We sell toys through large retail chains that reopen our prices every year. Families with children from six years up want something that surprises. We therefore need a remote-control wall-climbing spider with its handset. It should drive over the floor, then up a painted wall, a door or a window, with its eight legs moving as it goes.

It must stay on the wall when the child lets go of the buttons or walks out of range. Children will hold its legs, sit it on a cushion and let it fall. It charges from a household USB-C supply and must not run while charging. The handset uses ordinary household cells behind a door that needs a tool. The set must meet EN 71-1 and EN IEC 62115.

We plan 100,000 sets a year. The factory cost should be at most €9 a set, and should be able to fall by about 2% a year.

| Need | Target or limit |
|---|---|
| Wall play on one charge | 9 minutes |
| Grip on smooth walls | holds, climbs, turns and reverses in every heading until the battery is empty |
| Speed on the wall | at least 0.3 m/s |
| Signal lost | stops and stays on the wall |
| Control range indoors | at least 5 m |
| Leg movement at the tips | at least 7 mm to each side |
| Outline over the moving legs | at most 250 x 210 mm |
| Height off the wall | at most 50 mm |
| Spider and handset with batteries | at most 175 g |
| Fast-turning parts | out of reach of a 5 mm rod; their cover bears a 70 N push |
| Fall onto a hard floor | 1 m, still works |
| Factory cost | at most €9 |

**Design reasoning**

**What the wall asks for**

I estimate 174 g for the set: 121 g for the spider, 30 g for the empty handset and 23 g for its two AAA cells. I size the grip for the spider's 121 g, or 1.19 N. I estimate its centre of mass at 16 mm from the wall and 28 mm ahead of the wheels. The worst heading is sideways, because the heavy nose then tries to swing down.

With wheels 57.4 mm apart, each tyre carries 0.59 N sideways and 1.19 x 28 / 57.4 = 0.58 N along its tread, together 0.83 N. At a friction of 0.8 the upper tyre must be pressed on with 1.04 N.

**How it clings, drives and listens**

| Choice | Taken | Rejected, and why |
|---|---|---|
| Grip | a fan that empties a skirted belly | Rotor thrust: even a 210 mm rotor, all that the outline allows, needs about 21 W in theory for the same 3.3 N. The fan motor takes 5.9 W. |
| Travel | two wheels, legs for show | Walking: a 14 mm stroke needs 21 steps a second for 0.3 m/s, with feet that grip and release. |
| Leg power | a crank on each wheel | A third gearmotor adds cost, mass and wiring. |
| Reduction | worm, then spur gears | Spur gears alone run backwards on the wall unless the motors stay powered. |
| Link | infrared | Radio adds a module at both ends. At 5 m indoors the cost aim decides. |
| Spider's battery | one 12.5 g lithium pouch cell | Three rechargeable AAA cells weigh about 25 g more and take the set to about 199 g. |

**Belly and fan**

Four fabric flaps enclose 52 x 107 mm, or 55 cm². At 600 Pa they give 3.3 N, 2.8 times the weight. The tyres take 82% of that and the front skid the rest. Less the sideways tilt, the upper tyre keeps 1.04 N, so 600 Pa is the least that will do.

The 30 mm impeller turns at 33,000 rpm, with a rim speed of 52 m/s. 600 Pa is 0.19 of ρu² (1.2 x 52² = 3,200 Pa), which is within reach of backward-curved blades. I estimate 740 to 890 Pa at this speed.

Reversing or spinning on a slant needs up to 740 Pa. A motor wound for 3.7 V would give 625 Pa on a nearly empty cell, and would have to turn √(740 / 625) = 1.09 times as fast. About 3.3 V would still reach it there. A faster winding draws 0.5 A more, which costs about 0.1 V in cell, plugs and wires, so the motor is wound for 3.2 V. On a fuller cell the controller pulses the current to hold 3.2 V on average, and so keeps the speed, the 5.9 W and the heat the same.

The 50 mm height lets the 20 mm motor stand directly above the impeller, its top 30 mm from the wall, so the fan needs no gearing. The motor gives 1.0 mN m at 3.2 V and 1.85 A, or 3.5 W, and loses about 2.4 W as heat. A 0.7 mm duct round its can lets fan air cool it, and its frame is glass-filled nylon.

The grille's slots are 2.6 mm wide and the outlet slots above the impeller 4.7 mm, so a 5 mm rod stays out. A pad and ribs stiffen the grille.

**Wheels that hold without power**

Climbing takes 1.19 N x 10 mm / 2 = 5.9 mN m a wheel, plus the drag of skid and skirt. I rate each drive at 10 mN m, with peaks of 14.

A single-start worm on a 24-tooth wheel, then 12 teeth on 26, gives 52 to 1. At 39% efficiency the motor supplies 10 / (52 x 0.39) = 0.49 mN m. The wheel turns at 350 rpm, so a 20 mm tyre runs at 0.37 m/s.

The worm's lead angle is 4.8 degrees, low enough that I expect it to hold the parked toy. Two shelves in the gearbox take its thrust, so the motor's bush does not.

At 890 Pa the lower tyre carries 2.4 N, 4 mm outside the gearbox. That alone bends the 2 mm axle to 9.6 N mm / 0.785 mm³ = 12 MPa. Held legs push on the crank with 9.3 N, 7.6 mm outside the gearbox, and make it 90 MPa at mid-stroke; 304 yields at about 205 MPa, or 21 N. Nearer the ends of the stroke only the legs' give caps the push, which must still be worked out.

**Eight legs from two cranks**

A pin with 1.5 mm throw on each wheel slides a bar. The bar rocks the second and fourth levers at arms of 10.2 and 10.7 mm, through 8.3 and 7.9 degrees each way. Toothed sectors pass the swing from the second lever to the first and third, so neighbours move against each other. If the bar worked all four, they would swing together.

Tips move 10 to 11 mm each way. Each lever turned over serves the other side, so four lever shapes do for eight.

If a child holds the legs, the wheel can push the bar with 14 mN m / 1.5 mm = 9.3 N at mid-stroke, and harder near the ends of the stroke. Legs of flexible TPE are meant to give way first and also take the falls.

**Pieces and processes**

At 100,000 sets moulds pay, and each shape must draw from its mould.

| Pieces | Material | Process and what it asks |
|---|---|---|
| Chassis, spider's shells, inserts, waist panels, slider, buttons | ABS | injection moulding; draft, walls near 1 to 1.3 mm |
| Eye and receiver lenses | PC | injection moulding; tinted resin, no paint |
| Legs, fangs | TPE | injection moulding; the barbs on the legs' pegs strip off the core |
| Levers, handset's shells and door | PP | injection moulding; levers flat, with hubs both ways |
| Bars, hubs, worms, axle gears, skids | acetal | injection moulding; slides well on plastic |
| Gearboxes, worm wheels, impeller | PA6 | injection moulding; straight teeth, so that the worm wheel draws |
| Fan frame | PA6-GF30 | injection moulding; a tongue forms the hooks' barbs |
| Axles | stainless steel 304 | cold heading, knurled |
| Tyres, keypad | silicone | compression moulding |
| Skirt, cell tape | coated fabric, foam | die cutting |
| Cell contacts, springs | brass C260, spring steel | stamping, coiling |
| Boards | FR4 | etched and reflowed |

Motors, cells, switch, plugs, diodes, gear pins and screws are bought.

With 1.3 mm walls of ABS and a 1.2 mm board the handset would weigh 36 g and the set 180 g, 5 g too much. Its walls are therefore 1.1 mm of the lighter PP, and its board is 0.8 mm thick.

**Current and wires**

At 3.7 V the cell gives the throttled fan 5.9 / 3.7 = 1.6 A, and all three motors 1.6 + 2 x 0.4 = 2.4 A. The controller limits them to 1.9 + 2 x 0.55 = 3.0 A, which is also the rating of the cell's plug. Eyes and controller come on top, so a limit must come down. A 450 mAh cell lasts 11 minutes at 2.4 A and 9 at 3.0 A.

The slider has positions for floor, off and wall, and the cell charges only at off. On a lost signal the wheels stop and the fan runs on. Each motor has one pair of wires to a plug on the board and the cell has three. None crosses a moving joint.

**Building and opening it**

1. Drop the bars into the chassis and slide them back under their bridges, then lower in the greased gearboxes with their wheels, so that the crank pins enter the bars' open forks.
2. Screw in the fan unit, tape in the cell, then fit the board, plugs and slider.
3. Set the legs and levers on their posts with the teeth in mesh, lay the waist panels over them, and put the fangs in at the front.
4. Screw both shells down from below with eight screws, then add skids and skirt.

For repair, the skirt's free edges fold back off the screw wells. The handset is built face down, and its door screw is captive.

**Check against the brief**

| Target | Verdict |
|---|---|
| 9 minutes | 9 to 11 by calculation from the full 450 mAh, without eyes and controller; to be tested at this discharge rate. A shortfall needs a larger cell |
| Grip in every heading | to be tested: holding and driving ahead need 600 Pa, reversing or spinning on a slant up to 740 Pa. By calculation the fan gives 740 to 890 Pa down to a nearly empty cell, so at the low end nothing is to spare; if it slips, the fan must be stronger |
| 0.3 m/s | 0.37 m/s at 3.7 V, but only about 0.30 m/s at 3.2 V; to be tested on a low cell. A miss asks for a faster winding |
| Signal lost | to be tested: it rests on the controller's program, which is not part of this design, and on the worm's hold under fan vibration |
| 5 m range | about 8 m estimated; to be tested, also in sunlight |
| Legs 7 mm each way | to be tested: 10 to 11 mm by geometry, less the play in pins, posts and teeth |
| 250 x 210 mm | met: about 225 x 188 mm at the ends of the swing |
| 50 mm height | met: 44 mm |
| 175 g | about 121 + 30 + 23 = 174 g estimated; to be weighed, and lightened if over |
| 5 mm rod | met: slots of 2.6 and 4.7 mm |
| 70 N push | about 80 N estimated; to be tested |
| 1 m fall | to be tested, also for the handset with its thin walls and board |
| No running while charging | met: the cell charges only with the slider at off |
| Handset door needs a tool | met: it is held by a screw |
| From floor to wall | missed unaided: the fangs stand 108 mm ahead of the axle, so the tyres never reach the wall. It needs driven wheels that meet the wall first, unless the buyer agrees that the child sets it on the wall |
| Cushion | not shown: it can block the fan motor's cooling air, so the motor's heat must be worked out |
| USB-C supply | socket and charger are there; the CC resistors that such a supply looks for are not shown and must be on the board |
| EN 71-1, EN IEC 62115 | to be tested |
| €9, falling 2% a year | not costed: parts, moulds and assembly must be priced before release; infrared, wheel-driven legs and shared levers serve it |

These weak spots stay open:
- There is no slip clutch, so forcing a wheel by hard turning can damage teeth. The drive needs one, or teeth shown to bear a child's hand.
- At full speed, warm and damp, the impeller's rim may lift by an estimated 0.22 mm of its 0.5 mm gap. The shaft's end play must be added to this.
- Forty different injection-moulded pieces make the tooling a large first cost, still to be quoted.

design.py (build123d, millimetres) builds the pieces and their assembly, and ends with product, the parts list, where each made piece names the folder of its shop programs. Its other words: bodies: what moves as one, the first standing still; joins: how the copies of a body hold; joints: a tree, each at 0 in the pose drawn; stops: copies that meet at the end of a range; loops: pins that close a linkage; couples: gears, screws, belts and cables; rolls: how it runs on the floor; cables: drawn only; order: each copy with the way it comes from, and how far; show: about six seconds of the product at work; along: threaded on before the wire is fixed; beside: lies by the product; bends: pressed aside as the other moves; yearly: how many are made in a year; spec: the ratings, loads, sizes and flows of such a product; drives: what moves each axis. Part 1 of 3:

FILE: design.py
"""Remote-control wall-climbing spider with its handset.

A fan sucks the belly onto the wall. Two worm-geared wheels drive and steer, and a crank on each wheel
slides a bar that rocks the four toothed leg levers of its side. X is to the spider's right, Y ahead, Z away from the wall.
"""

import math
from bisect import bisect_left
from functools import cache
from itertools import accumulate

from build123d import *


# ---- Levels and common sizes
WALL = 1.0
DRAFT, PIN_DRAFT = 0.7, 0.55
BELLY = 2.0
FLOOR = BELLY + WALL
DECK = 14.0  # top of the chassis wall and the screw towers
PLATE = 1.2  # the waist panels, clamped on the deck
SEAT = DECK + PLATE  # where the bosses of the shells bear
RIM = 15.4  # lower edge of the shells
SCREW_D, PILOT_D, CLEAR_D, BOSS_D = 2.0, 1.6, 2.2, 4.2  # thread-forming screws
SCREW_SHORT, SCREW_LONG = 6, 8
PILOT_SPARE = 0.8  # room under a screw's tip
PEG_D, PEG_GRIP, GLUE_GAP = 1.6, 0.04, 0.05  # pegs, the grip of a press fit and the gap for cement
PEG_SLACK = 0.5  # one peg locates a piece and a second, in a slot so much longer, clocks it; further holes are so much wider
ROOT_R, CORNER_R = 0.5, 0.8  # inside corners of the housings: at floors and roofs, and upright
SHUT_OFF = 3.5  # the lean of faces on which the halves of a mould meet
PLAY = 0.2  # between moulded pieces that run or slip together
SOCKET_H = 1.0  # sockets and spigots locate the shells before their screws go in

# ---- Abdomen; outlines are the right half, front to rear
DOME_AT, DOME_R, DOME_H = (0, -26), 40, 27
RED_WINDOW = [(0, 6), (8.5, -0.5), (10.5, -4), (10.5, -12), (7.5, -11.7), (7.5, -17), (9.5, -20.5), (15.5, -24), (17, -27), (17, -34.5),
              (15.8, -36), (7.5, -30.3), (7.5, -38), (9, -41), (15, -45.5), (20.2, -50.8), (11.8, -59.7), (9.7, -59.7), (9.8, -55.7), (4.3, -50.4), (0, -48.3)]
GREEN_WINDOW = [(16, -1.7), (27, -8), (31, -12), (31, -25), (28, -33), (26.5, -34.3), (23.5, -32.5), (23.5, -18.5), (17, -11)]
CARAPACE = [(0, 9.5), (9, 8.5), (20, 3.5), (26, -2.5), (32, -9), (32.5, -24), (28.5, -35), (26, -45), (26, -51), (19, -57.5), (10, -61.5), (0, -62)]
SHOULDER = [(0, 11), (10, 9.6), (11.3, 4.5), (13.3, 0.8), (17.5, -3), (19, -10.5), (9, -12.8), (0, -12.8)]
NAPE = [(0, 11.3), (4.7, 10.6), (7.8, 4), (6.5, -1), (0, -1)]
BACK_PLATES = [(CARAPACE, 0.4), (SHOULDER, 1.1), (NAPE, 1.9)]  # outline, rise over the dome
SIDE_PLATES = [
    ([(23, -6.5), (25.5, -1), (33, -7), (34.3, -12), (34, -24), (30.5, -35), (27.7, -45), (27.7, -50.5), (25, -54), (24.6, -50), (23.7, -45), (24.5, -39), (27, -32), (28, -12)], 1.5),
    ([(6, -15), (11.5, -14.5), (17.5, -19.7), (25, -18), (25, -31.5), (16, -35), (6, -26)], 1.1),
    ([(6, -29), (15.5, -34), (19.5, -37), (25, -40), (21, -41.8), (14.3, -46), (6, -42)], 1.3),
    ([(14, -48), (21.5, -43.5), (25.5, -44.3), (25.5, -51.5), (20, -56), (14, -54)], 1.1)]
BEVEL, WINDOW_RINGS = 0.75, [(0.03, -3.5), (0, 0.1), (-1.3, 2.3)]  # half the width of a plate's bevel; flare of the windows
WINDOW_LEVEL = 30  # drafted outlines have their size at this height
COLLAR = [(0, 21), (5.6, 20.6), (13, 17.3), (15.6, 16.5), (17, 12.2), (23, 8), (20, 2), (0, 6)]
COLLAR_ROOF = [(0, 28), (5, 28), (13, 26), (26, 21)]  # x, z
COLLAR_STRAP, STRAP_RISE = [(4.5, 20), (12.3, 16.5), (13.8, 11.8), (22.2, 7.2), (21.3, 5.7), (4.5, 14.3)], 0.8
WINDOW_TABS, TAB_D = [(22, -17), (23.3, -31.8), (31.2, -17), (30.9, -25.8)], 2.2
SLIDER_Y, SLIDER_WINDOW, SWITCH_FRAME, SWITCH_FRAME_TOP, COLLAR_WALL = 15.5, (5.8, 8.4), (11.2, 12.6), 33, 1.15
FITTING_AT, FITTING_D, FITTING_TOP, FITTING_HOLE = (24.5, 4.5), 7.2, 26.5, 3.8
SIDE_HOSE = [(26.5, 4.2), (32, 1.3), (37, -3.8), (40.3, -11), (41.8, -20), (42, -29)]
SIDE_HOSE_W, SIDE_HOSE_H, SIDE_HOSE_RIBS = 4.9, 4.3, 11
RIM_BLOCKS = [(41.2, -32.4, -14, 4.2), (38.8, -38.8, -20, 6), (35.6, -45.6, -26, 5.6)]  # x, y, turn, length
HOOP = [(33, -45, 3, 4.3), (30, -53.3, 6.6, 4.3), (24.7, -60.8, 8.2, 4.3), (19, -67.3, 5.4, 4), (11.5, -73.2, 4.4, 3.6), (0.6, -78.6, 4, 3.2)]  # x, y, width, height
HOOP_JOINT, SEAM_W, SEAM_DEEP = [(16.6, -63.2), (19, -66.8), (29.5, -60.3)], 0.7, 0.4
TAIL_PLATE = [(0, -49), (4, -51), (9.2, -56), (9, -60), (5.5, -67.5), (0, -69)]
TAIL_POINT = [(0, -59), (6.3, -64), (4.3, -70), (6.2, -73.5), (0.5, -82.2)]
TAIL_HOLLOW = [(0, -56), (6.5, -57), (5.5, -63.5), (3.1, -70), (4.9, -73.4), (0, -80.3)]
TAIL_RIDGE = [(-46, 43), (-54, 40), (-60, 36.4), (-66, 31.8), (-74, 25), (-84, 17)]  # y, z
TAIL_EYE = (0, -65)
RED_FLANGE = [(0, 7.8), (12, -1), (14, -17), (18.5, -25), (18.5, -37), (14.5, -41), (22, -50.7), (22, -58), (8.5, -64), (8, -56.5), (0, -51)]
GREEN_FLANGE = [(14.8, 0), (21, 0), (39, -7), (39, -35.8), (26.5, -35.8), (19.6, -31), (19.6, -17), (15.8, -11.5)]
RED_PEGS, GREEN_PEGS = [(11, -16), (11.5, -38)], [(22, -2.6), (21.6, -29)]
INSERT_GAP, INSERT_FLANGE_T, RED_FOOT, GREEN_FOOT = 0.15, 1.25, 24.5, 26.5  # the inserts' flanges end level at these heights
RED_SPINE = [(0, y, 0, 6.4) for y in (1, -5.5, -12, -18.5, -25, -33.5)]  # veins: x, y, turn, length
RED_VEINS = [(4.5, -2.5, 25, 6), (7.8, -6.5, 15, 6.5), (4, -9.5, 12, 6.5), (4.6, -17, 8, 6.5), (7, -23.5, 45, 6), (12, -26, 50, 6), (14.5, -31, 15, 5.5), (3.6, -28, 15, 6),
             (4.4, -36, 5, 6.5), (2.6, -43.5, 25, 6), (8, -44.3, 48, 7), (14.8, -49.6, 48, 6), (8.5, -50, 48, 6), (13, -55, 35, 4.5)]
GREEN_VEINS = [(20, -7, 30, 5.5), (25, -10.5, 55, 5.5), (22.3, -13, 40, 4), (28, -15.5, 5, 5.5), (25.8, -21, 0, 5), (28.7, -23, 0, 5), (26.3, -29, -12, 5.5)]
VEIN_W, VEIN_H = 2.8, 0.9

# ---- Head
HEAD = [(0, 70), (8, 69.8), (13.5, 68.3), (18, 66), (20.3, 61), (22.5, 56), (28, 49.5), (33, 43.5), (34, 37), (33.3, 31), (29.5, 27.5), (25, 24.6), (22, 21.5),
        (15.5, 17.7), (11, 19), (6.3, 22.3), (0, 22.7)]
HEAD_CROWN, HEAD_H, HEAD_FULL, HEAD_WALL = (0, 47), 18, 0.78, 1.1
HEAD_PLATE = [(0, 42.5), (4, 42.5), (7, 49.7), (14.5, 50), (18.3, 44), (17.8, 37.5), (13.6, 29), (9.5, 27.3), (0, 39)]
BROW = [(0, 64.5), (2.3, 62), (3, 56), (5.8, 51.5), (2.8, 44.6), (0, 44.6)]
CHEEK = [(19.5, 38), (22.5, 35.7), (27.3, 39), (26.3, 44), (20.8, 53), (17, 50)]
HEAD_RIBS = [[(13, 21.5), (15.5, 19.8), (22.3, 23.6), (21, 27.7)], [(25.3, 26.8), (30.7, 30.2), (32.2, 35), (31.5, 42.7), (28.6, 43), (28.8, 32.7), (24, 29.5)]]
HEAD_HOSES = [[(-9, 56.5), (-10, 53), (-16, 50.2), (-19, 45.5), (-17.3, 41.8), (-13, 41.5)], [(17.8, 55), (16.8, 52), (19, 48.3), (21, 43.5), (19, 40.2), (15.3, 40.7)]]
HEAD_HOSE_W, HEAD_HOSE_H, HOSE_COLLAR_D, HOSE_RING_D = 4.0, 2.7, 4.8, 6.2
HOSE_PAD = [(-6.4, 60.8), (-9.8, 60.2), (-13, 57), (-13, 54.3), (-8.5, 52.2), (-6.2, 53.6)]
NECK_BAND = [(3.2, 23.9), (6.8, 23.4), (11.3, 20.3), (12.4, 22.5), (7.3, 25.4), (3.2, 26)]
FACE_TRACES = [[(8.3, 61.5), (11, 60), (12.3, 57), (14.3, 51)], [(11, 60), (9.3, 56), (10.7, 53.3)], [(12.3, 57), (15.5, 58.7)]]
FACE_FOLDS = [[(4, 60.5), (5.5, 55.5), (7.7, 52.5)], [(-4, 60.5), (-5.3, 55.5), (-6.6, 53.3)], [(-13.5, 57.5), (-16.5, 55), (-17.7, 53)]]
TRACE_PADS = [(10.7, 53.4, 2.6), (8.3, 61.3, 2.1)]  # x, y, diameter
RIM_BEADS = [(23.6, 54.6), (25.8, 52.2), (28, 49.6), (30.3, 47)]
NECK_STUD_AT, NECK_STUD_D = (0, 26.6), 4.4
EYES = [(6.7, 65.4, 5.8), (11.9, 63.5, 3.4), (15.3, 63.9, 2.2), (14.7, 60.9, 2.4)]  # x, y, diameter
EYE_GAP, EYE_BAR_Z, EYE_PEG_AT = 0.1, 23.5, (5, 58.5)
EYE_LIP, EYE_LIP_TOP = 0.95, 25.6  # the steep face ends in a land under each large eye
EYE_BAR = [(0, 65), (8, 65.5), (15.5, 64), (15.2, 60), (7, 56.3), (0, 56.3)]
RECEIVER_WINDOW = [(0, 36.4), (-3.9, 31.7), (3.9, 31.7)]
RECEIVER_AT, LIGHT_PIPE_END = (0, 33.4), 19
HEAD_SCREWS = [(24.5, 35), (16.3, 55)]

# ---- Fangs
FANG = [(9, 66), (9, 74), (10.3, 75.5), (10.3, 78), (6, 83.5), (6.3, 85.3), (8, 85.8), (22.4, 80.8), (21.7, 78), (23, 75), (25.6, 74.8), (26.4, 69), (26.2, 62.8), (17, 62.8)]
FANG_TOP = [(10, 66), (10.3, 73), (12.8, 74.5), (13.6, 78.3), (8.3, 83.7), (8.2, 84.5), (8.8, 84.7), (20.3, 80.5), (19.7, 77.5), (21.3, 74), (24, 73.5), (24.7, 69), (24.6, 63.8), (17, 63.8)]
FANG_HOLLOW = [(12.5, 71.5), (15, 74), (15.3, 79), (14.5, 81), (18.6, 79.5), (18.2, 77), (20.3, 72.8), (23, 72.3), (23.2, 67), (20.5, 67), (17, 69.5)]
FANG_ROOF = [(60, 23), (73, 23), (88, 18)]  # y, z
FANG_HOSE = [(19.6, 68.7), (21.7, 68), (23, 64.5), (23, 60.5), (21.3, 56.5)]
FANG_RIVET, FANG_TAB, FANG_CREASE = (13, 71.3), (17.2, 68.9), [(12.9, 84), (13, 80.4), (14, 77.3)]
PALP = [(0.5, 74.3), (2, 77), (3.8, 78), (7.3, 76.2), (9.6, 73.5), (9.6, 68), (4.5, 68), (3, 70.8)]
PALP_TOP, PALP_DISH = 20.5, (5.8, 73.9)
FANG_BRIDGE = [(0, 73), (8.5, 72.5), (23, 64), (20.7, 56), (19.8, 50.4), (12, 50.4), (12, 65), (10, 67.8), (0, 67.8)]
FANG_SQUEEZE, PLUG_RELIEF = 0.15, (13.2, 0.5)  # by the head's rim; width and depth of the room for a USB-C plug

# ---- Leg levers: gear sectors that mesh in a row, so that neighbours swing against each other
SECTOR_M, SECTOR_Z, SECTOR_BACKLASH = 1.5, 10, 0.075
PIVOT_1, PIVOT_WAYS = (38.9, 37.8), [272, 263, 279]  # first pivot; direction from each pivot to the next
LEG_ANGLES = [53.6, 23.5, -6, -45.6]  # from +X
LEVER_Z, LEVER_T, LEVER_DISC_R = 10, 2.4, 5.4
LEVER_HUB_D, LEVER_HUB_L, POST_D, POST_PLAY, POST_LAND = 4.4, 7.7, 2.5, 0.15, 2.8
TONGUE_L, TONGUE_W, LEG_PEG_X, LEG_PEG, LEG_BARB = 8.8, 5.2, 6, (3, 2.6), 0.35
SPUR_WAY, SPUR_R, SPUR_D = 29, 6.2, 4.4  # the blunt lobe on the last lever
FORKED, FORK_W, FORK_OVER, SLOT_PLAY = (1, 3), 5, 1.6, 0.1  # the bar works the second and the fourth lever, so that no lever is more than one mesh from it
LEG_Z = LEVER_Z + LEVER_T / 2

# ---- Legs, along X from the pivot. Rows are x, and the two edges in y
LEG_STEMS = [[(1.5, -2.8, 3.6), (8, -4.2, 5.6), (11, -3, 2.7), (15, -3.3, 2.6), (19, -5.2, 4)],
             [(1.5, -2.8, 3.4), (7.5, -3.4, 4.7), (10, -2.3, 2.6), (13, -2.4, 2.4), (17.5, -3.8, 3)],
             [(1.5, -3.6, 3.3), (7.5, -3.8, 3.8), (10, -2.8, 3.2), (14, -3.8, 3.6), (20, -4.7, 5)],
             [(1.5, -3, 3.3), (7, -3.6, 3.9), (10, -3, 2.4), (14, -3, 3), (19.5, -3.8, 4.5)]]
LEG_LOBES = [[(16, -4.6, 3.5), (19, -7.3, 5.8), (23, -8.3, 6.8), (27, -7.9, 5.5), (30.5, -9.8, 7.1), (34.5, -9.7, 7.6), (40, -7.2, 4.6), (44, -8.1, 5.8), (50, -6.8, 6), (54, -6, 3.8), (57, -4.6, 0.8)],
             [(15.3, -4.6, 3.4), (18, -7.6, 5.3), (21, -8.2, 6.4), (24.5, -7.3, 4.4), (28, -9.5, 7.3), (32, -9.2, 7.1), (37, -7, 5.2), (41.5, -8.8, 6), (46, -7, 4.9), (50, -6.4, 3.8), (53, -4.3, 1.6)],
             [(18, -3.6, 4), (21, -5.3, 7), (25, -6, 8.4), (29, -5, 8), (32, -6.4, 10.5), (36, -6.9, 10.3), (41.5, -4.9, 9), (45.5, -6, 9.7), (50, -5.6, 8.8), (54, -4.3, 6.7), (57.5, -2.8, 4.7)],
             [(17.5, -4.5, 4.6), (20, -6.6, 5.6), (22.5, -7.2, 6.3), (25.5, -6.7, 5), (29.5, -9.3, 6.7), (36, -9.6, 7.2), (43, -7.7, 4.9), (48.5, -8.6, 5.9), (54, -7, 4.6), (57.5, -6.1, 3.3), (60, -4.5, 1.4)]]
LEG_CLAWS = [[(54.5, -5.6, 2), (62, -5.4, 1.6), (68, -3.3, 1), (76, -0.5, 0.5)],
             [(50.5, -5.4, 2.7), (58, -4.8, 2.1), (63, -2.6, 1.5), (72, -0.4, 0.6)],
             [(55, -3.8, 5.9), (62, -3.7, 5), (69, -2, 2.9), (75, -0.6, 0.8)],
             [(57.5, -5.7, 2.6), (64, -5.3, 1.7), (67, -3.8, 1.6), (73, -3, 1), (79, -0.6, 0.4)]]
LEG_WARTS = [[(24, 2), (23.5, -3.8), (29.5, 1.5), (30, -6.5), (34, 4), (34.5, -3), (37.7, -4.7), (40.7, 0.5), (44.3, -1.4), (43, -5), (48.8, 3), (48.4, -1.5), (47, -5), (53.5, -0.6)],
             [(21.3, 1.3), (19, -5), (23.3, -4.6), (27.3, 1.3), (33, 4), (29.3, -4.7), (32.6, -4.7), (35.3, -1), (40.5, -3.6), (43, 2), (43.3, -5.2), (48.2, 0.4), (49, -3.5)],
             [(27.7, 3.7), (24, -3), (32.7, 1.2), (32.5, 7.8), (33.8, -3.2), (38.5, -3), (40.2, 4), (43.8, 1), (47.7, 5), (47, -2.4), (50.3, 1.2), (53.3, 4), (53.3, -1)],
             [(23.5, 2.3), (28.3, -0.3), (30.3, -3.4), (33, 4), (32.5, -6.6), (37.6, -3), (39.7, 2.5), (44.3, -2.5), (49, -5.7), (53.4, 1), (56.3, -2.8)]]
LEG_THORNS = [[(25, 7.9), (37.7, 7.5), (49.3, 6.9), (33.8, -10.8), (45.3, -9.2)],
              [(21, 7.8), (42, 6.9), (30.5, -10.7), (47.5, -7.6)],
              [(21.3, 9), (39, 10.8), (48.5, 10.1), (25, -7.3), (35.6, -7.9)],
              [(33, 8.7), (48, 7.4), (24.2, -9.4), (39.6, -11), (49, -9.5), (57.2, -8.2)]]
LEG_KEELS = [[(5.3, -0.3, 0.3), (8.4, -2, 2), (11.6, -0.6, 0.6), (16.6, -1.7, 1.4)],
             [(5.3, -0.3, 0.3), (8, -1.8, 1.9), (11.4, -0.5, 0.6), (14.8, -1.7, 1.4)],
             [(5.3, -0.3, 0.3), (8.4, -0.5, 0.5), (11.4, -0.7, 0.7), (18, -1.7, 1.4)],
             [(6, -1.4, -0.8), (8.4, -1.5, -0.5), (11.6, -1.6, -0.4), (18.2, -1.7, 1.4)]]
LEG_SHIELDS = [[(55.8, -2.9, 1.4), (61.2, -2.9, 1.2), (62.8, -1.5, 1), (68.3, -1, 0.6), (73.5, -0.5, 0.3)],
               [(52, -1.8, 2), (57.4, -1.7, 1.6), (58.8, -0.4, 1.5), (63.3, -0.3, 1.1), (69.5, -0.2, 0.5)],
               [(56.8, -2, 3.7), (62.6, -1.8, 3.7), (64.6, -1, 2.9), (69.3, -0.9, 2), (73, -0.4, 0.9)],
               [(59, -3.6, 0.9), (63.6, -3.5, 0.8), (65.4, -2.3, 0.7), (72.6, -1.9, 0.5), (76.5, -0.9, 0.1)]]
CLAW_SPURS, SHIELD_RISE = [(60.3, -0.3), (55, 0.6), (59.2, 1), (62, -0.9)], 0.6
LEG_STUDS, STUD_W = [17.8, 16, 19.3, 19.5], 3.8
LEG_FLAT, LEG_DROP = 11, 7.8  # the underside is flat so far, then arches, and ends so far under its root
LEG_KNEES = [7.5, 7.5, 2, 3]  # the second leg swings over the flank of the third
LEG_EYE_H = 2.5  # the eye round the lever's hub
LEG_WALL, LEG_FULL, STEM_H, WART_D, WART_H = 1.0, 0.026, 2.6, 2.4, 0.7  # a lobe's height grows by LEG_FULL with its width squared

# ---- Waist panel, right side
WAIST_MOUND = [(16.9, 16), (18.3, 12.7), (24, 9.6), (29, 8.8), (31, 12.5), (30.3, 18), (30.4, 25.3), (26.5, 24.2), (22.8, 20.8)]
WAIST_CROWN, WAIST_H = (25, 16), 5
WAIST_WARTS = [(20.3, 15.7), (23, 12.7), (23.6, 17.8), (26.1, 14.6), (27.5, 11.3), (26.8, 19.4), (28.3, 22.6), (28.8, 16.9)]
WAIST_SPINE = [(21, 43), (21, 21.5), (15.2, 18), (15.2, 12), (20.5, 7), (20.5, 0.5), (24.5, -1), (24.5, -9), (28, -9), (29.5, 4), (31.3, 12), (30.6, 18), (30.6, 28), (29, 43)]
WAIST_ARMS = [[(27, 34.8), (36, 34.8), (41.3, 39.5), (38.4, 41.4), (37.4, 42.9), (33.5, 43.8), (27, 43.8)],
              [(28, 18.5), (38.5, 18.5), (41.8, 20.5), (42.4, 23.5), (41.4, 25.6), (40, 26), (40, 27), (28, 27)],
              [(28, 4.6), (39.3, 4), (39.3, 5), (40.4, 5.6), (41, 8), (40.2, 10), (40.3, 11.7), (28, 11.7)],
              [(26, -8.6), (39.5, -9.8), (39.5, -3.8), (26, -2.6)]]
ARM_END_D, ARM_RING_D, ARM_RING_H = 6.6, 4.4, 0.9
ARM_RIBS, ARM_RIB_H = [(31.6, 39.8, 10.7, 11.5), (32.5, 39, 4.5, 5.3)], 0.5  # along the third arm: x0, x1, y0, y1

# ---- Chassis
TUB = [(0, 68.3), (10.5, 68.3), (16, 64.5), (19.6, 56), (26.2, 46.5), (26.2, -56), (14, -61), (0, -63)]
TUB_WALL = 1.2
SPONSON = [(25, 0), (33, 0), (35, -3), (35, -39.5), (25, -39.5)]
REAR_SCREW = (28.6, -45)
TOWER_D, TOWER_WELL, TOWER_SEAT = 6.2, 4.2, 12.6
OUTRIGGER_W, OUTRIGGER_RIB, PEDESTAL_CORE, PEDESTAL_TOP = 6.3, 1.4, 3.6, LEVER_Z - (LEVER_HUB_L + PLAY) / 2
SKIRT_X, SKIRT_Y, SKIRT_LAND, SKIRT_W, SKIRT_T, SKIRT_TILT = 19, (-53.5, 40), 3.2, 7, 0.5, 12
SKIDS, SKID_D = [(0, 63.6, 0), (0, -64.6, 0.8)], 5.6  # x, y, clearance to the wall: the toy runs on its tyres and the front skid
SKID_SLOT, SKID_LEG, SKID_LEG_L, SKID_BARB = (3.6, 2.1), 0.9, 3.8, 0.3

# ---- Fan
FAN_AT, FAN_MOTOR = (0, -4), (8.5, 20, 5)  # can diameter, can length, shaft length
SHAFT_D = 1.0
IMPELLER_D, IMPELLER_GAP, BLADES, BLADE_H, BLADE_T, INLET_D = 30, 0.5, 7, 3.5, 0.8, 16
IMPELLER_T = 1.5  # the disc stays flat against the pull of its blades at full speed
GRILLE_PAD, GRILLE_SPOKE, GRILLE_RIB, GRILLE_RIB_R = 0.6, 2, 0.4, 16  # with pad and ribs the grille bears 80 N at its middle
FAN_CAN_D, FAN_LID, FAN_LID_T, FAN_SOCKET_L = 34.8, 9, 1.2, 8
FAN_DUCT, FAN_RIB_W, FAN_RIB_WAY, FAN_LEDGE = 0.7, 1.6, 62, 1.2  # the cooling gap round the motor, and the ribs that carry it
FAN_GRIP, FAN_HOOK_W, FAN_HOOK_T, FAN_BARB = 0.06, 3, 1.1, 0.8
FAN_SCREW, FAN_MOTOR_Z = (21.3, FAN_AT[1]), FAN_LID + FAN_LID_T
FAN_CATCH = FAN_MOTOR_Z + FAN_MOTOR[1] + PLAY

# ---- Wheel drives. Their pieces are drawn about the axle: X ahead, Y up, Z along the axle from the gearbox's split
AXLE_Y, TYRE_D, TYRE_W, WHEEL_RIM_D, TRACK = -22, 20, 4, 16, 57.4
RIM_FLANGE, RIM_LUGS, RIM_LUG_W, RIM_LUG_L, TYRE_STRETCH = 0.7, 8, 1.4, 1.9, 0.2
GEARBOX_X, GEARBOX_HALF, GEAR_ROOM = 20.2, 4.5, 3.0
GEAR_M, GEAR_BACKLASH, GEAR_Z, PINION_Z, WORM_WHEEL_Z, GEAR_FACE = 0.4, 0.06, 26, 12, 24, 2
WORM_WHEEL_HUB_D = 6  # wider than the boss that it runs on, so that the gate's scar on its end stays clear
PINION_SHIFT = 0.3  # profile shift of the pinion, taken from the axle gear
WORM_PITCH_D, WORM_ENDS, WORM_BACKLASH = 4.8, (-2.4, 3.2), 0.05  # lead angle 4.8 degrees: it holds the toy on the wall
WORM_COLLAR_D, WORM_COLLAR_L, WORM_END_PLAY = 2.6, 0.4, 0.1  # thrust collars; their play is less than the motor's own end float
JOURNAL_D, JOURNAL_L, SHELF_T = 1.4, 1.4, 0.95
DRIVE_MOTOR, MOTOR_FACE = (7, 16.5, 5), 4.6
AXLE_D, AXLE_L, AXLE_CHAMFER, AXLE_PLAY, GEAR_PIN_D, GEAR_PIN_L = 2, 14, 0.2, 0.12, 1.5, 8
AXLE_COLLAR_D, AXLE_COLLAR_L, GEAR_END = 2.6, 0.6, GEAR_ROOM - 0.1  # the gear is pressed up to the collar
AXLE_Z = TYRE_D / 2
IDLER_X = -GEAR_M * (GEAR_Z + PINION_Z) / 2
WORM_X = IDLER_X - (GEAR_M * WORM_WHEEL_Z + WORM_PITCH_D) / 2
GEARBOX = [(7, -7), (7, 7), (-19.5, 7), (-19.5, -7)]
GEARBOX_PEGS = [(5.7, 5.7), (-17.6, -5)]
CLAMP_SCREW, CLAMP_CLEAR_D, CLAMP_SEAT, CLAMP_DEPTH, CLAMP_SLIT = (-8.4, 13), 2.4, 1.4, 4.8, 0.3  # draws the halves shut on the motor
GEARBOX_LUGS, LUG_UNDER, LUG_T = [9.7, -22.2], -1, 1.4
WHEEL_FACE = (TRACK + TYRE_W) / 2 - GEARBOX_X
CRANK_THROW, CRANK_PIN_D = 1.5, 2
BAR_X, BAR_T, BAR_H, BAR_TAIL, BAR_STEP, BAR_PIN_D, BAR_CHANNEL = 32.3, 2, 3, 15, 8, 2, 2.3
BAR_PIN_X, BAR_JOG, BAR_NOSE = 29.2, 2.2, 3.5  # ahead of the wheel the bar steps in under the waist panel
BAR_GUIDES, BAR_BRIDGE, GUIDE_TOP = [(-11.3, -2.6), (-38.5, -32.6)], (-36, -33.6), 8.4
BRIDGE_UNDER = FLOOR + BAR_H + 0.3

# ---- Electrics
CELL, CELL_Y, CELL_TAPE, CELL_TAPE_R = (25, 37, 7.5), 39, (20, 28, 0.5), 2  # pouch cell 752535, 2 longer with its protection board
BOARD = [(0, 66.9), (10, 66.9), (12.4, 64), (12.4, 51), (18.3, 49.5), (18.3, 23), (14.3, 19), (14.3, 2.3), (0, 2.3)]
BOARD_Z, BOARD_T, BOARD_R, BOARD_SCREW, BOARD_RESTS = 12.6, 1.0, 1, (15.6, 28), [(14.8, 48), (11.8, 62.1)]
BOARD_TOP = BOARD_Z + BOARD_T
MOTOR_SOCKETS = {"left": (-9, 5.6), "fan": (0, 5.6), "right": (9, 5.6)}
MOTOR_SOCKET, MOTOR_PLUG_TOP, MOTOR_PITCH = (5.9, 4.5, 6), 8, 2.0  # JST PH
CELL_SOCKET_AT, CELL_SOCKET, CELL_PLUG_TOP, CELL_PITCH = (-3.8, 43.6), (9.9, 6.1, 7), 9.8, 2.5  # JST XH, side entry
USB, USB_MOUTH, USB_Y = (8.94, 7.3, 3.16), (8.34, 2.56), 68.3  # USB Type-C receptacle
LAMP, LAMP_AT, LAMP_LEGS = (3, 5.16), (8.3, 63.2), 4  # diameter and height of the LED
SWITCH, SWITCH_Y, SWITCH_STAND = (6.4, 12, 4.5), 14.3, 8.4  # its bracket lifts it up under the slider
SWITCH_LEVER, SWITCH_LEVER_L, SWITCH_ROWS, SWITCH_PINS, BRACKET_T = 2, 4, 2.5, (-4, -2, 2, 4), 0.5
SWITCH_TOP = BOARD_TOP + SWITCH_STAND + SWITCH[2]
SLIDER_KNOB, SLIDER_FLANGE, SLIDER_TOP, SLIDER_TRAVEL = (5.2, 3.5), (7.8, 5.2), 2, 2
SLIDER_FOOT, SLIDER_FOOT_Y = (4.4, 5.8), -0.3
SLIDER_UNDER = -COLLAR_WALL - PLAY - PLATE

# ---- Handset, about its own middle
HANDSET_AT, HANDSET_TURN = (-178, -25.7), -15
HANDSET = [(0, 22), (10, 23.2), (24, 26), (33, 23.5), (40.5, 15), (45.5, 3), (47.2, -8), (45.3, -18.5), (41.5, -24.2), (36.5, -26), (28, -23.8), (15, -21.2), (0, -20.4)]
HAND_WALL, HAND_SPLIT, HAND_TOP, HAND_EDGE = 1.1, 13.4, 21.2, 3.4
HAND_PANEL, HAND_PANEL_R, HAND_PANEL_RISE, POD_W, POD_RISE = (80, 32.6), 14.5, 0.7, 15.4, 0.9
KEY_PITCH, DRIVE_POD, STEER_POD = 14, (-23.2, -0.7), (21.1, -0.7)
KEYS = [(DRIVE_POD[0], DRIVE_POD[1] + KEY_PITCH / 2, 0), (DRIVE_POD[0], DRIVE_POD[1] - KEY_PITCH / 2, 180),
        (STEER_POD[0] - KEY_PITCH / 2, STEER_POD[1], 90), (STEER_POD[0] + KEY_PITCH / 2, STEER_POD[1], 270)]  # x, y, turn of the arrow
TRIM_KEYS = [(10.4, -12), (21.9, -12)]
KEY_D, TRIM_D, KEY_PLAY, KEY_TRAVEL, KEY_TOP, TRIM_TOP = 11.5, 6, 0.4, 1.0, 24.6, 23.6
KEY_FLANGE, TRIM_FLANGE, KEY_FOOT, TRIM_FOOT, FOOT_D = (13.6, 13.6), (9.4, 7.4), (5.2, 5.2), (3.8, -2.7), 1.4
FLANGE_R, FENCE_T, FENCE_PLAY, FOOT_PLAY = 0.8, 1.2, 0.15, 0.6  # fences beside the flanges keep the buttons from turning
KEY_FENCES = [(0, 180), (0, 180), (90, 180), (90, 0), (0, 180), (0, 180)]  # the sides on which they stand, from +X
GATE_ROOM = 0.5  # a direction button's flange is cut back toward its neighbour, for the gate's scar
TRIM_DIMPLE = (3, 0.3)
HAND_SCREWS = [(38.6, -13), (26, 19.4)]
HAND_BOARD, HAND_BOARD_T, HAND_BOARD_SCREWS = (-31.5, 35.5, -17.2, 16.8), 0.8, [(-6, -14), (12, 14)]
KEYPAD = [(-30.8, 13.8), (-15.6, 13.8), (-15.6, 2.6), (6.5, 2.6), (6.5, 7.8), (35.4, 7.8), (35.4, -8.2), (27.8, -8.2), (27.8, -16.9), (4.5, -16.9), (4.5, -4), (-15.6, -4), (-15.6, -15.2), (-30.8, -15.2)]
KEYPAD_T, PILL_GAP, DOME_PRELOAD, KEYPAD_PEGS = 0.8, 0.8, 0.15, [(-12, -0.7), (2, -0.7)]
PILL_D, PILL_T, VENT, KEYPAD_BOSS = 2.5, 0.4, (0.8, 0.3), (3.6, 2)
AAA_D, AAA_L, AAA_Y, AAA_Z = 10.3, 44.3, 5.5, 6.8  # IEC LR03
BAY, BAY_WALL, BAY_R = (25, 11.1), 1.1, 0.6  # half length and half width, wall and inside radius
CONTACT_T, CONTACT_W, CONTACT_TAIL, CONTACT_HOLE, LINK_TAIL_Y = 0.3, 8, 1.6, 1.8, 1.45
SPRING_D, SPRING_WIRE, SPRING_FREE = 5.5, 0.5, 8
DOOR, DOOR_T, DOOR_SLIDE, DOOR_SCREW, DOOR_TONGUE_W = (-31, 33.4, 12), 1.2, 1.6, (30.2, 0), 8  # ends and half width
CAPTIVE_L, CAPTIVE_NECK, CAPTIVE_HOLE, INSERT = 5, (1.5, 2), 1.7, (3, 4)  # M2 door screw: its neck turns in a hole smaller than its thread
EMITTER, EMITTER_Y = (5, 8.6), 17.7
HAND_SCREW_SEAT, HAND_SPIGOT, DOOR_SCREW_SEAT, DOOR_WELL_TOP = 11.4, 12.6, 1.9, 3
HAND_BOARD_Z = HAND_SPLIT + 0.25
KEYPAD_Z = HAND_BOARD_Z + HAND_BOARD_T
HAND_CEILING = HAND_TOP - HAND_WALL
KEY_UNDER = HAND_CEILING - PLATE
KEYPAD_HUB = KEYPAD_Z + KEYPAD_BOSS[1]
SPRING_L = 2 * (BAY[0] - CONTACT_T) - AAA_L
CONTACT_TAILS = [(BAY[0], AAA_Y), (BAY[0], -AAA_Y), (-BAY[0], LINK_TAIL_Y), (-BAY[0], -LINK_TAIL_Y)]  # plus, minus, and two of the link


# ======== Plane geometry

def polar(r, angle, at=(0, 0)):
    return (at[0] + r * math.cos(math.radians(angle)), at[1] + r * math.sin(math.radians(angle)))


def flipped(points):
    """The same points on the left side."""
    return [(-x, *rest) for x, *rest in points]


def both_sides(points):
    return [*points, *flipped(points)]


def whole(half):
    """The closed outline of which the right half is given."""
    return [*half, *flipped([p for p in reversed(half) if p[0]])]


def inset(points, by):
    """An outline with every edge moved inward; outward if negative."""
    area = sum(a[0] * b[1] - b[0] * a[1] for a, b in zip(points, [*points[1:], points[0]]))
    moved = []
    for k, point in enumerate(points):
        before, here, after = Vector(points[k - 1]), Vector(point), Vector(points[(k + 1) % len(points)])
        a, b = (Vector(0, 0, area).cross(way).normalized() for way in (here - before, after - here))
        moved.append(tuple(here + (a + b) * (by / (1 + a.dot(b))))[:2])
    return moved


def box_outline(x0, x1, y0, y1):
    return [(x0, y0), (x1, y0), (x1, y1), (x0, y1)]


def eased(rows, x):
    """The row at x, on a curve that passes through all rows and never overshoots them."""
    k = max(i for i in range(len(rows) - 1) if rows[i][0] <= x or not i)
    rates = [[(v - u) / (b[0] - a[0]) for u, v in zip(a, b)] for a, b in zip(rows, rows[1:])]
    slopes = [rates[0], *([2 * p * q / (p + q) if p * q > 0 else 0 for p, q in zip(a, b)] for a, b in zip(rates, rates[1:])), rates[-1]]
    step = rows[k + 1][0] - rows[k][0]
    t = (x - rows[k][0]) / step
    return [(1 + 2 * t) * (1 - t) ** 2 * a + t * (1 - t) ** 2 * step * p + t * t * (3 - 2 * t) * b + t * t * (t - 1) * step * q
            for a, b, p, q in zip(rows[k], rows[k + 1], slopes[k], slopes[k + 1])]


def steps(start, end, count):
    return [start + (end - start) * k / (count - 1) for k in range(count)]


PIVOTS = [PIVOT_1]
for way in PIVOT_WAYS:
    PIVOTS.append(polar(SECTOR_M * SECTOR_Z, way, PIVOTS[-1]))


# ======== Moulded features

def lean(height, taper=DRAFT):
    return abs(height) * math.tan(math.radians(taper))


def flat(points, z):
    return Face(Wire.make_polygon([(x, y, z) for x, y in points]))


def prism(points, z0, z1, taper=0.0, true_at=None):
    """An outline drawn from z0 to z1. It narrows toward z1 by the taper, and has its size at z0 or at true_at."""
    with BuildPart() as body:
        extrude(flat(points, z0), abs(z1 - z0), dir=(0, 0, z1 - z0))
        if taper:
            neutral = Plane((0, 0, z0 if true_at is None else true_at), z_dir=(0, 0, z1 - z0))
            draft(body.faces().filter_by(Plane.XY, reverse=True), neutral, taper)
    return body.part


def rounded_block(at, size, r, z0, z1, taper=DRAFT, turn=0):
    """A block with round corners that has its size at z0 and narrows toward z1."""
    with BuildPart() as body:
        for z, less in ((z0, 0), (z1, lean(z1 - z0, taper))):
            with BuildSketch(Plane.XY.offset(z)):
                with Locations(Location(at, turn)):
                    RectangleRounded(size[0] - 2 * less, size[1] - 2 * less, r - less)
        loft(ruled=True)
    return body.part


def post(at, d, z0, z1, taper=0.0, tip=0.0):
    """A round post or hole from z0 to z1, d across at z1 and wider toward z0 by the taper, with a chamfer at its tip."""
    r, back = d / 2, math.copysign(tip, z1 - z0)
    end = [(r, z1 - back), (r - tip, z1)] if tip else [(r, z1)]
    return turned([(0, z0), (r + lean(z1 - z0, taper), z0), *end, (0, z1)], at)


def turned(profile, at=(0, 0)):
    """A profile of radius and height, revolved about an upright axis."""
    with BuildPart() as body:
        with BuildSketch(Plane(origin=(*at, 0), x_dir=(1, 0, 0), z_dir=(0, -1, 0))):
            Polygon(*profile, align=None)
        revolve(axis=Axis((*at, 0), (0, 0, 1)))
    return body.part


def bore(at, d, mouth, end, lead=0.3):
    """A hole with a lead-in at its mouth."""
    r, deep = d / 2, math.copysign(lead, end - mouth)
    return turned([(0, mouth), (r + lead, mouth), (r, mouth + deep), (r, end), (0, end)], at)


def peg_slot(at, toward, mouth, end, lead=0.0):
    """A peg's hole, drawn out along the line to the peg that locates the piece."""
    turn, way = math.degrees(math.atan2(toward[1] - at[1], toward[0] - at[0])), (0, 0, end - mouth)
    with BuildPart() as hole:
        for wider, deep, taper in [(0, abs(end - mouth), 0), *([(2 * lead, lead, 45)] if lead else [])]:
            with BuildSketch(Plane(origin=(*at, mouth), x_dir=(*polar(1, turn), 0), z_dir=way)):
                SlotCenterToCenter(PEG_SLACK, PEG_D + wider)
            extrude(amount=deep, taper=taper)
    return hole.part


def pilot(at, mouth, end):
    """The cored hole for a thread-forming screw; it has its size in the middle of the screw's grip."""
    r, deep = PILOT_D / 2 + lean(SCREW_SHORT / 2, PIN_DRAFT), math.copysign(0.3, end - mouth)
    return turned([(0, mouth), (r + abs(deep), mouth), (r, mouth + deep), (r - lean(end - mouth, PIN_DRAFT), end), (0, end)], at)


def boss_seat(at, mouth, end):
    """The seat for a screw boss or a spigot."""
    return bore(at, BOSS_D + PLAY, mouth, end)


def knob(at, d, foot, top, taper=4.0, crown=None):
    """A round-topped stud, d across where its crown begins."""
    r, crown = d / 2, crown or 0.42 * d
    with BuildPart() as body:
        with BuildSketch(Plane(origin=(*at, 0), x_dir=(0.6, 0.8, 0), z_dir=(0.8, -0.6, 0))):
            with BuildLine():
                Polyline((0, top), (0, foot), (r + lean(top - crown - foot, taper), foot), (r, top - crown))
                TangentArc((0, top), (r, top - crown), tangent=(1, 0))
            make_face()
        revolve(axis=Axis((*at, 0), (0, 0, 1)))
    return body.part


def arch(at, way, width, height):
    """An upright round-topped section that stands on the point at, square to way, with draft on both flanks."""
    at, side, up = Vector(at), Vector(-way[1], way[0]).normalized() * (width / 2), Vector(0, 0, height * 4 / 3)
    return Face(Wire([Edge.make_bezier(at - side, at - side * 0.92 + up, at + side * 0.92 + up, at + side), Edge.make_line(at + side, at - side)]))


def ridge(stations, ruled=False):
    """A bead through stations of x, y, z of its foot, width and height."""
    near = [(stations[max(k - 1, 0)], stations[min(k + 1, len(stations) - 1)]) for k in range(len(stations))]
    with BuildPart() as body:
        loft([arch(s[:3], (b[0] - a[0], b[1] - a[1]), *s[3:]) for s, (a, b) in zip(stations, near)], ruled=ruled)
    return body.part


def along(points, shares):
    """Points on the smooth path through points."""
    path = Edge.make_spline([Vector(p) for p in points])
    return [tuple(path @ share)[:2] for share in shares]


def mound(outline, crown, z, height, full=0.65):
    """A smooth dome on a rounded outline, highest over crown; full runs from 0.55, an ellipse, to 0.9, nearly square."""
    profile = Edge.make_bezier((1, 0), (0.975, full), (full, 1), (0, 1))
    levels = [profile.position_at(u) for u in steps(0, 0.93, 12)]
    rings = [Edge.make_spline([Vector(crown[0] + (x - crown[0]) * p.X, crown[1] + (y - crown[1]) * p.X, z + height * p.Y) for x, y in outline], periodic=True) for p in levels]
    with BuildPart() as body:
        loft([Face(Wire(ring)) for ring in rings])
    return body.part


def top_of(body, x, y):
    """The height of a body's upper face."""
    return max(point.Z for point, _ in body.find_intersection_points(Axis((x, y, 0), (0, 0, 1))))


def patch(body, outline, taper=DRAFT, true_at=WINDOW_LEVEL):
    """The part of a body that lies within an outline."""
    with BuildPart() as part:
        add(body)
        add(prism(outline, RIM - 1, 46, taper, true_at), mode=Mode.INTERSECT)
    return part.part


def bevelled(body, outline, rings):
    """An upright cutter whose bevel follows a body's upper face. Each ring is an inset and a height over that face."""
    points = [(a[0] + (b[0] - a[0]) * k / n, a[1] + (b[1] - a[1]) * k / n) for a, b in zip(outline, [*outline[1:], outline[0]]) for n in [math.ceil(math.dist(a, b) / 10)] for k in range(n)]
    levels = [top_of(body, x + 0.01, y) for x, y in points]
    taper = math.copysign(0.3, rings[-1][0] - rings[0][0])
    wires = [Wire.make_polygon([(*p, z + up) for p, z in zip(inset(points, by), levels)]) for by, up in rings]
    return Solid.make_loft([flat(inset(points, rings[0][0] - taper), DECK - 2).outer_wire(), *wires, flat(inset(points, rings[-1][0] + taper / 3), 49).outer_wire()], ruled=True)


def armour(body, raised, outline, rise):
    """A plate with bevelled edges on a body; raised is the body grown by rise."""
    with BuildPart() as plate:
        add(raised)
        add(bevelled(body, outline, [(-BEVEL, rise / 2 - 1.2), (BEVEL, rise / 2 + 1.2)]), mode=Mode.INTERSECT)
    return plate.part


def seam(body, line, foot):
    """The cutter for a narrow groove that follows a line over a body's upper face, down to the level foot."""
    ways = [(Vector(line[min(k + 1, len(line) - 1)]) - Vector(line[max(k - 1, 0)])).normalized() for k in range(len(line))]
    left, right = ([(x - side * way.Y * SEAM_W / 2, y + side * way.X * SEAM_W / 2) for (x, y), way in zip(line, ways)] for side in (1, -1))
    return prism(left + right[::-1], foot, 46) - Pos(0, 0, -SEAM_DEEP) * body


def uprights(body):
    """The edges of a body that run up and down."""
    return body.edges().filter_by(lambda edge: abs((edge @ 1 - edge @ 0).Z) > max(0.98 * edge.length, WALL))


def inside_corners(body, edges):
    """Those of the edges along which two faces of a body meet in an inside corner."""
    borders = [(face, set(face.edges())) for face in body.faces()]

    def concave(edge):
        normals = [face.normal_at(edge @ 0.5) for face, border in borders if edge in border]
        turn = normals[0] - normals[-1]
        return turn.length > 0.3 and body.is_inside(edge @ 0.5 + turn * 0.05)
    return edges.filter_by(concave)


def softened(room, r):
    """A hollow that is open below, with all its other edges rounded."""
    with BuildPart() as body:
        add(room)
        fillet(body.edges() - body.faces().sort_by(Axis.Z)[0].edges(), r)
    return body.part


def pair(part):
    return [part, other_hand(part)]


def other_hand(part, about=Plane.YZ):
    with BuildPart() as twin:
        add(part)
        mirror(about=about, mode=Mode.REPLACE)
    return twin.part


# ======== Abdomen

@cache
def dome(grow=0.0):
    """The round back of the abdomen, grown or shrunk."""
    r, h = DOME_R + grow, DOME_H + grow
    with BuildPart() as body:
        with BuildSketch(Plane(origin=(*DOME_AT, RIM), x_dir=(0.28, -0.96, 0), z_dir=(-0.96, -0.28, 0))):
            with BuildLine():
                Bezier((r, 0), (r - 1.2, 0.66 * h), (0.62 * r, h), (0, h))
                Polyline((0, h), (0, 0), (r, 0))
            make_face()
        revolve(axis=Axis((*DOME_AT, 0), (0, 0, 1)))
    return body.part


def collar(shrink=0.0):
    with BuildPart() as body:
        with BuildSketch(Plane.XZ):
            Polygon(*whole([*[(x, z - shrink) for x, z in COLLAR_ROOF[1:]], (COLLAR_ROOF[-1][0], RIM)]), align=None)
        extrude(amount=30, both=True)
        add(prism(inset(whole(COLLAR), shrink), RIM, SWITCH_FRAME_TOP, 4), mode=Mode.INTERSECT)
    return body.part


def switch_frame(shrink=0.0):
    with BuildPart() as body:
        add(rounded_block((0, SLIDER_Y), [size - 2 * shrink for size in SWITCH_FRAME], 2.2 - shrink, SWITCH_FRAME_TOP - shrink, RIM, -1))
        if not shrink:
            chamfer(body.edges().group_by(Axis.Z)[-1], 0.6)
    return body.part

def tail(outline, rise):
    """The keeled tail within an outline."""
    half, fall = 11, 3.4
    with BuildPart() as body:
        loft([Face(Wire.make_polygon([(0, y, z + rise), (half, y, z + rise - fall), (half, y, BELLY), (-half, y, BELLY), (-half, y, z + rise - fall)])) for y, z in TAIL_RIDGE])
        add(prism(whole(outline), RIM, 50, DRAFT, WINDOW_LEVEL), mode=Mode.INTERSECT)
    return body.part


def abdomen_rim():
    """The right side's ribbed hose, blocks and tail hoop on their ledge."""
    pitch = 1 / SIDE_HOSE_RIBS
    ribs = [(k * pitch + share * pitch, size) for k in range(SIDE_HOSE_RIBS) for share, size in ((0, 0.8), (0.2, 1), (0.8, 1))] + [(1, 0.8)]
    places = along(SIDE_HOSE, [share for share, _ in ribs])
    hoop = ridge([(x, y, RIM, width, height) for x, y, width, height in HOOP])
    with BuildPart() as rim:
        add(prism([*SIDE_HOSE, *[block[:2] for block in RIM_BLOCKS], HOOP[1][:2], (20, -40), (20, -10)], RIM, RIM + 1.3))
        add(ridge([(*p, RIM, SIDE_HOSE_W * size, SIDE_HOSE_H * size) for p, (_, size) in zip(places, ribs)], ruled=True))
        add(hoop - seam(hoop, HOOP_JOINT, RIM + 1.5))
        for x, y, turn, length in RIM_BLOCKS:
            add(rounded_block((x, y), (4, length), 1.3, RIM, RIM + SIDE_HOSE_H - 0.5, 10, turn))
    return rim.part


def abdomen_room(wall=WALL, r=ROOT_R):
    """The hollow under the abdomen, its collar and its tail; r is the radius in its corners."""
    pockets = [collar(wall * COLLAR_WALL), switch_frame(wall * COLLAR_WALL), tail(TAIL_HOLLOW, -wall)]
    with BuildPart() as room:
        add([dome(-wall), *[softened(pocket, r) if r else pocket for pocket in pockets]])
    return room.part


def insert_peg(at):
    return post(at, PEG_D - GLUE_GAP, 44, top_of(dome(-WALL), *at) - 3, tip=0.25) & dome(-WALL / 2)


def shell_boss(at, inside):
    """A screw boss that hangs from a shell down to the deck; inside is the body within the middle of the shell's wall."""
    with BuildPart() as boss:
        add(post(at, BOSS_D, 44, SEAT, DRAFT))
        add([post(at, 2 * BOSS_D, 44, RIM) - inside], mode=Mode.SUBTRACT)
    return boss.part


def shell_pilot(at, hollow):
    """Cored up to the shell's wall."""
    return pilot(at, SEAT, top_of(hollow, *at) - PILOT_SPARE)


def abdomen_reliefs():
    """Room under the rim for the last pivots, and behind the frame for the slider's foot."""
    half, back = SLIDER_FOOT[0] / 2 + 0.5, SLIDER_Y + SLIDER_FOOT_Y - SLIDER_FOOT[1] / 2 - SLIDER_TRAVEL - 0.4
    top = SWITCH_FRAME_TOP + SLIDER_UNDER + PLAY
    return [*[post(at, ARM_RING_D + 0.8, RIM - 1, SEAT + ARM_RING_H + 0.7) for at in both_sides(PIVOTS[3:])],
            prism(box_outline(-half, half, back, SLIDER_Y), RIM - 1, top, DRAFT, top)]


@cache
def make_abdomen():
    point, fittings = tail(TAIL_POINT, 0.8), both_sides([FITTING_AT])
    eye_top = top_of(point, TAIL_EYE[0] + 0.1, TAIL_EYE[1]) + 1.4
    with BuildPart() as shell:
        add(dome())
        # Armour plates
        add([armour(dome(), dome(rise), whole(outline), rise) for outline, rise in BACK_PLATES])
        add([armour(dome(), dome(rise), side, rise) for outline, rise in SIDE_PLATES for side in (outline, flipped(outline))])
        add([knob(at, TAB_D, top_of(dome(), *at) - 3, top_of(dome(), *at) + 2.2) for at in both_sides(WINDOW_TABS)])
        # Neck, rim and tail
        add([collar(), switch_frame(), *pair(abdomen_rim())])
        add(pair(collar(-STRAP_RISE) & prism(COLLAR_STRAP, RIM + 1, SWITCH_FRAME_TOP, 2, COLLAR_ROOF[-1][1] + 4)))
        add([tail(TAIL_PLATE, 0), point, post(TAIL_EYE, 3.8, eye_top - 5, eye_top, 2)])
        add(abdomen_room(), mode=Mode.SUBTRACT)
        # The hose fittings are the front screw bosses
        add([*[post(at, FITTING_D, SEAT, FITTING_TOP, 1, tip=0.6) for at in fittings],
             *[post(at, FITTING_D + 0.6, 44, RIM, DRAFT) & dome(-WALL / 2) for at in fittings],
             *[shell_boss(at, dome(-WALL / 2)) for at in both_sides([REAR_SCREW])],
             *[peg for at in flipped(RED_PEGS + GREEN_PEGS) for peg in pair(insert_peg(at))]])
        # Windows for the inserts and the slider, recesses and pilot holes
        add([*[bevelled(dome(), window, WINDOW_RINGS) for window in (whole(RED_WINDOW), GREEN_WINDOW, flipped(GREEN_WINDOW))],
             rounded_block((0, SLIDER_Y), SLIDER_WINDOW, 0.8, SWITCH_FRAME_TOP - 2, SWITCH_FRAME_TOP + 1, 0),
             post(TAIL_EYE, 1.8, eye_top + 1, eye_top - 0.8),
             *[post(at, FITTING_HOLE, FITTING_TOP + 4, FITTING_TOP - 2, 3) for at in fittings],
             *[boss_seat(at, SEAT, SEAT + SOCKET_H + 0.1) + pilot(at, SEAT + SOCKET_H + 0.1, FITTING_TOP - 2 - PLATE) for at in fittings],
             *[shell_pilot(at, dome(-WALL)) for at in both_sides([REAR_SCREW])],
             *abdomen_reliefs()], mode=Mode.SUBTRACT)
    return shell.part


def vein(x, y, turn, length):
    """A spindle-shaped swelling on an insert."""
    sunk, way = 0.5, Vector(polar(1, turn + 90))
    foot, normal = max(dome().find_intersection_points(Axis((x, y, 0), (0, 0, 1))), key=lambda hit: hit[0].Z)
    way = (way - normal * way.dot(normal)).normalized()
    sizes = ((-0.55, 0.3), (-0.3, 0.85), (0, 1), (0.3, 0.85), (0.55, 0.3))
    return Plane(foot, x_dir=way, z_dir=normal) * ridge([(length * share, 0, -sunk - 0.1, VEIN_W * size, (sunk + VEIN_H) * size) for share, size in sizes])


def insert_room(window, share=1.0):
    """All that lies under an insert, or under that share of its wall."""
    with BuildPart() as room:
        add([dome(-WALL - GLUE_GAP - share * INSERT_FLANGE_T), patch(dome(-share * WALL), inset(window, INSERT_GAP + share * WALL))])
    return room.part


def insert(window, flange, foot, pegs, veins):
    """A veined panel that rises into its window from a flange under the shell. The first peg locates it and the last clocks it."""
    first, *others, last = pegs
    with BuildPart() as sheet:
        add([patch(dome(), inset(window, INSERT_GAP)), patch(dome(-WALL - GLUE_GAP), flange, 0)])
        add([insert_room(window), post(first, PEG_D, RIM - 1, 46), peg_slot(last, first, RIM - 1, 46), *[post(at, PEG_D + PEG_SLACK, RIM - 1, 46) for at in others]], mode=Mode.SUBTRACT)
        split(bisect_by=Plane.XY.offset(foot))
        add([vein(*v) for v in veins])
    return sheet.part


@cache
def make_red_insert():
    return insert(whole(RED_WINDOW), whole(RED_FLANGE), RED_FOOT, both_sides(RED_PEGS), RED_SPINE + RED_VEINS + [(-x, y, -turn, n) for x, y, turn, n in RED_VEINS])


@cache
def make_green_insert_right():
    return insert(GREEN_WINDOW, GREEN_FLANGE, GREEN_FOOT, GREEN_PEGS, GREEN_VEINS)


def make_green_insert_left():
    return other_hand(make_green_insert_right())


# ======== Head

@cache
def skull(shrink=0.0):
    outline = inset(whole(HEAD), shrink)
    return mound(outline[3:] + outline[:3], HEAD_CROWN, RIM, HEAD_H - shrink, HEAD_FULL)


def head_plate(outline, rise):
    return armour(skull(), Pos(0, 0, rise) * skull(), outline, rise)


def head_bead(points, width, proud, count=9):
    """A hose or a fold that lies on the head."""
    sunk = 0.55 * width
    return ridge([(x, y, top_of(skull(), x, y) - sunk, width, sunk + proud) for x, y in along(points, steps(0, 1, count))])


@cache
def make_head():
    stud_top, inside = top_of(skull(), *NECK_STUD_AT) + 2.2, skull(HEAD_WALL / 2)
    hose_ends = [(at, top_of(skull(), *at)) for hose in HEAD_HOSES for at in (hose[0], hose[-1])]
    with BuildPart() as shell:
        add(skull())
        # Armour plates, then hoses, folds, beads and the stud at the neck
        add([head_plate(whole(HEAD_PLATE), 1.2), head_plate(whole(BROW), 0.8), *[head_plate(side, 0.9) for outline in (CHEEK, *HEAD_RIBS) for side in (outline, flipped(outline))]])
        add([head_plate(HOSE_PAD, 0.7), head_plate(NECK_BAND, 0.7), head_plate(flipped(NECK_BAND), 0.7)])
        add([*[head_bead(hose, HEAD_HOSE_W, HEAD_HOSE_H, 14) for hose in HEAD_HOSES],
             *[head_bead(line, 1.7, 0.5 + 0.1 * k, 5) for lines in (FACE_TRACES, FACE_FOLDS) for k, line in enumerate(lines)]])
        add([*[knob(at, HOSE_COLLAR_D, z - 4, z + HEAD_HOSE_H + 0.5, 2) for at, z in hose_ends],
             *[post(at, HOSE_RING_D, z - 4, z + 2, 2, tip=0.3) for at, z in hose_ends[1::2]],
             *[knob((x, y), d, top_of(skull(), x, y) - 3, top_of(skull(), x, y) + 1.2) for x, y, d in TRACE_PADS],
             *[knob(at, 2.7, RIM, RIM + 5) for at in both_sides(RIM_BEADS)],
             *[post((x, y), d + 2 * (EYE_GAP + EYE_LIP), RIM + 1, EYE_LIP_TOP, DRAFT) for x, y, d in both_sides(EYES[:1])],
             post(NECK_STUD_AT, NECK_STUD_D, RIM, stud_top, 1, tip=0.4),
             prism(box_outline(-1.1, 1.1, 22.5, NECK_STUD_AT[1]), RIM, stud_top - 1, 1)])
        add(skull(HEAD_WALL), mode=Mode.SUBTRACT)
        # Screw bosses, the seat of the receiver lens and the pegs for the eye lens
        add([*[shell_boss(at, inside) for at in both_sides(HEAD_SCREWS)],
             prism(inset(RECEIVER_WINDOW, -1), receiver_seat(), 40, -DRAFT) & inside,
             *[post(at, 3, 40, EYE_BAR_Z + PLATE, DRAFT) & inside for at in both_sides([EYE_PEG_AT])],
             *[post(at, PEG_D - GLUE_GAP, EYE_BAR_Z + PLATE + 1, EYE_BAR_Z - 0.8, tip=0.25) for at in both_sides([EYE_PEG_AT])]])
        add([*[post((x, y), d + 2 * EYE_GAP, RIM + 1, 45) for x, y, d in both_sides(EYES)],
             prism(RECEIVER_WINDOW, RIM, 45),
             post(NECK_STUD_AT, 2, stud_top + 1, stud_top - 0.8),
             *[shell_pilot(at, skull(HEAD_WALL)) for at in both_sides(HEAD_SCREWS)]], mode=Mode.SUBTRACT)
    return shell.part
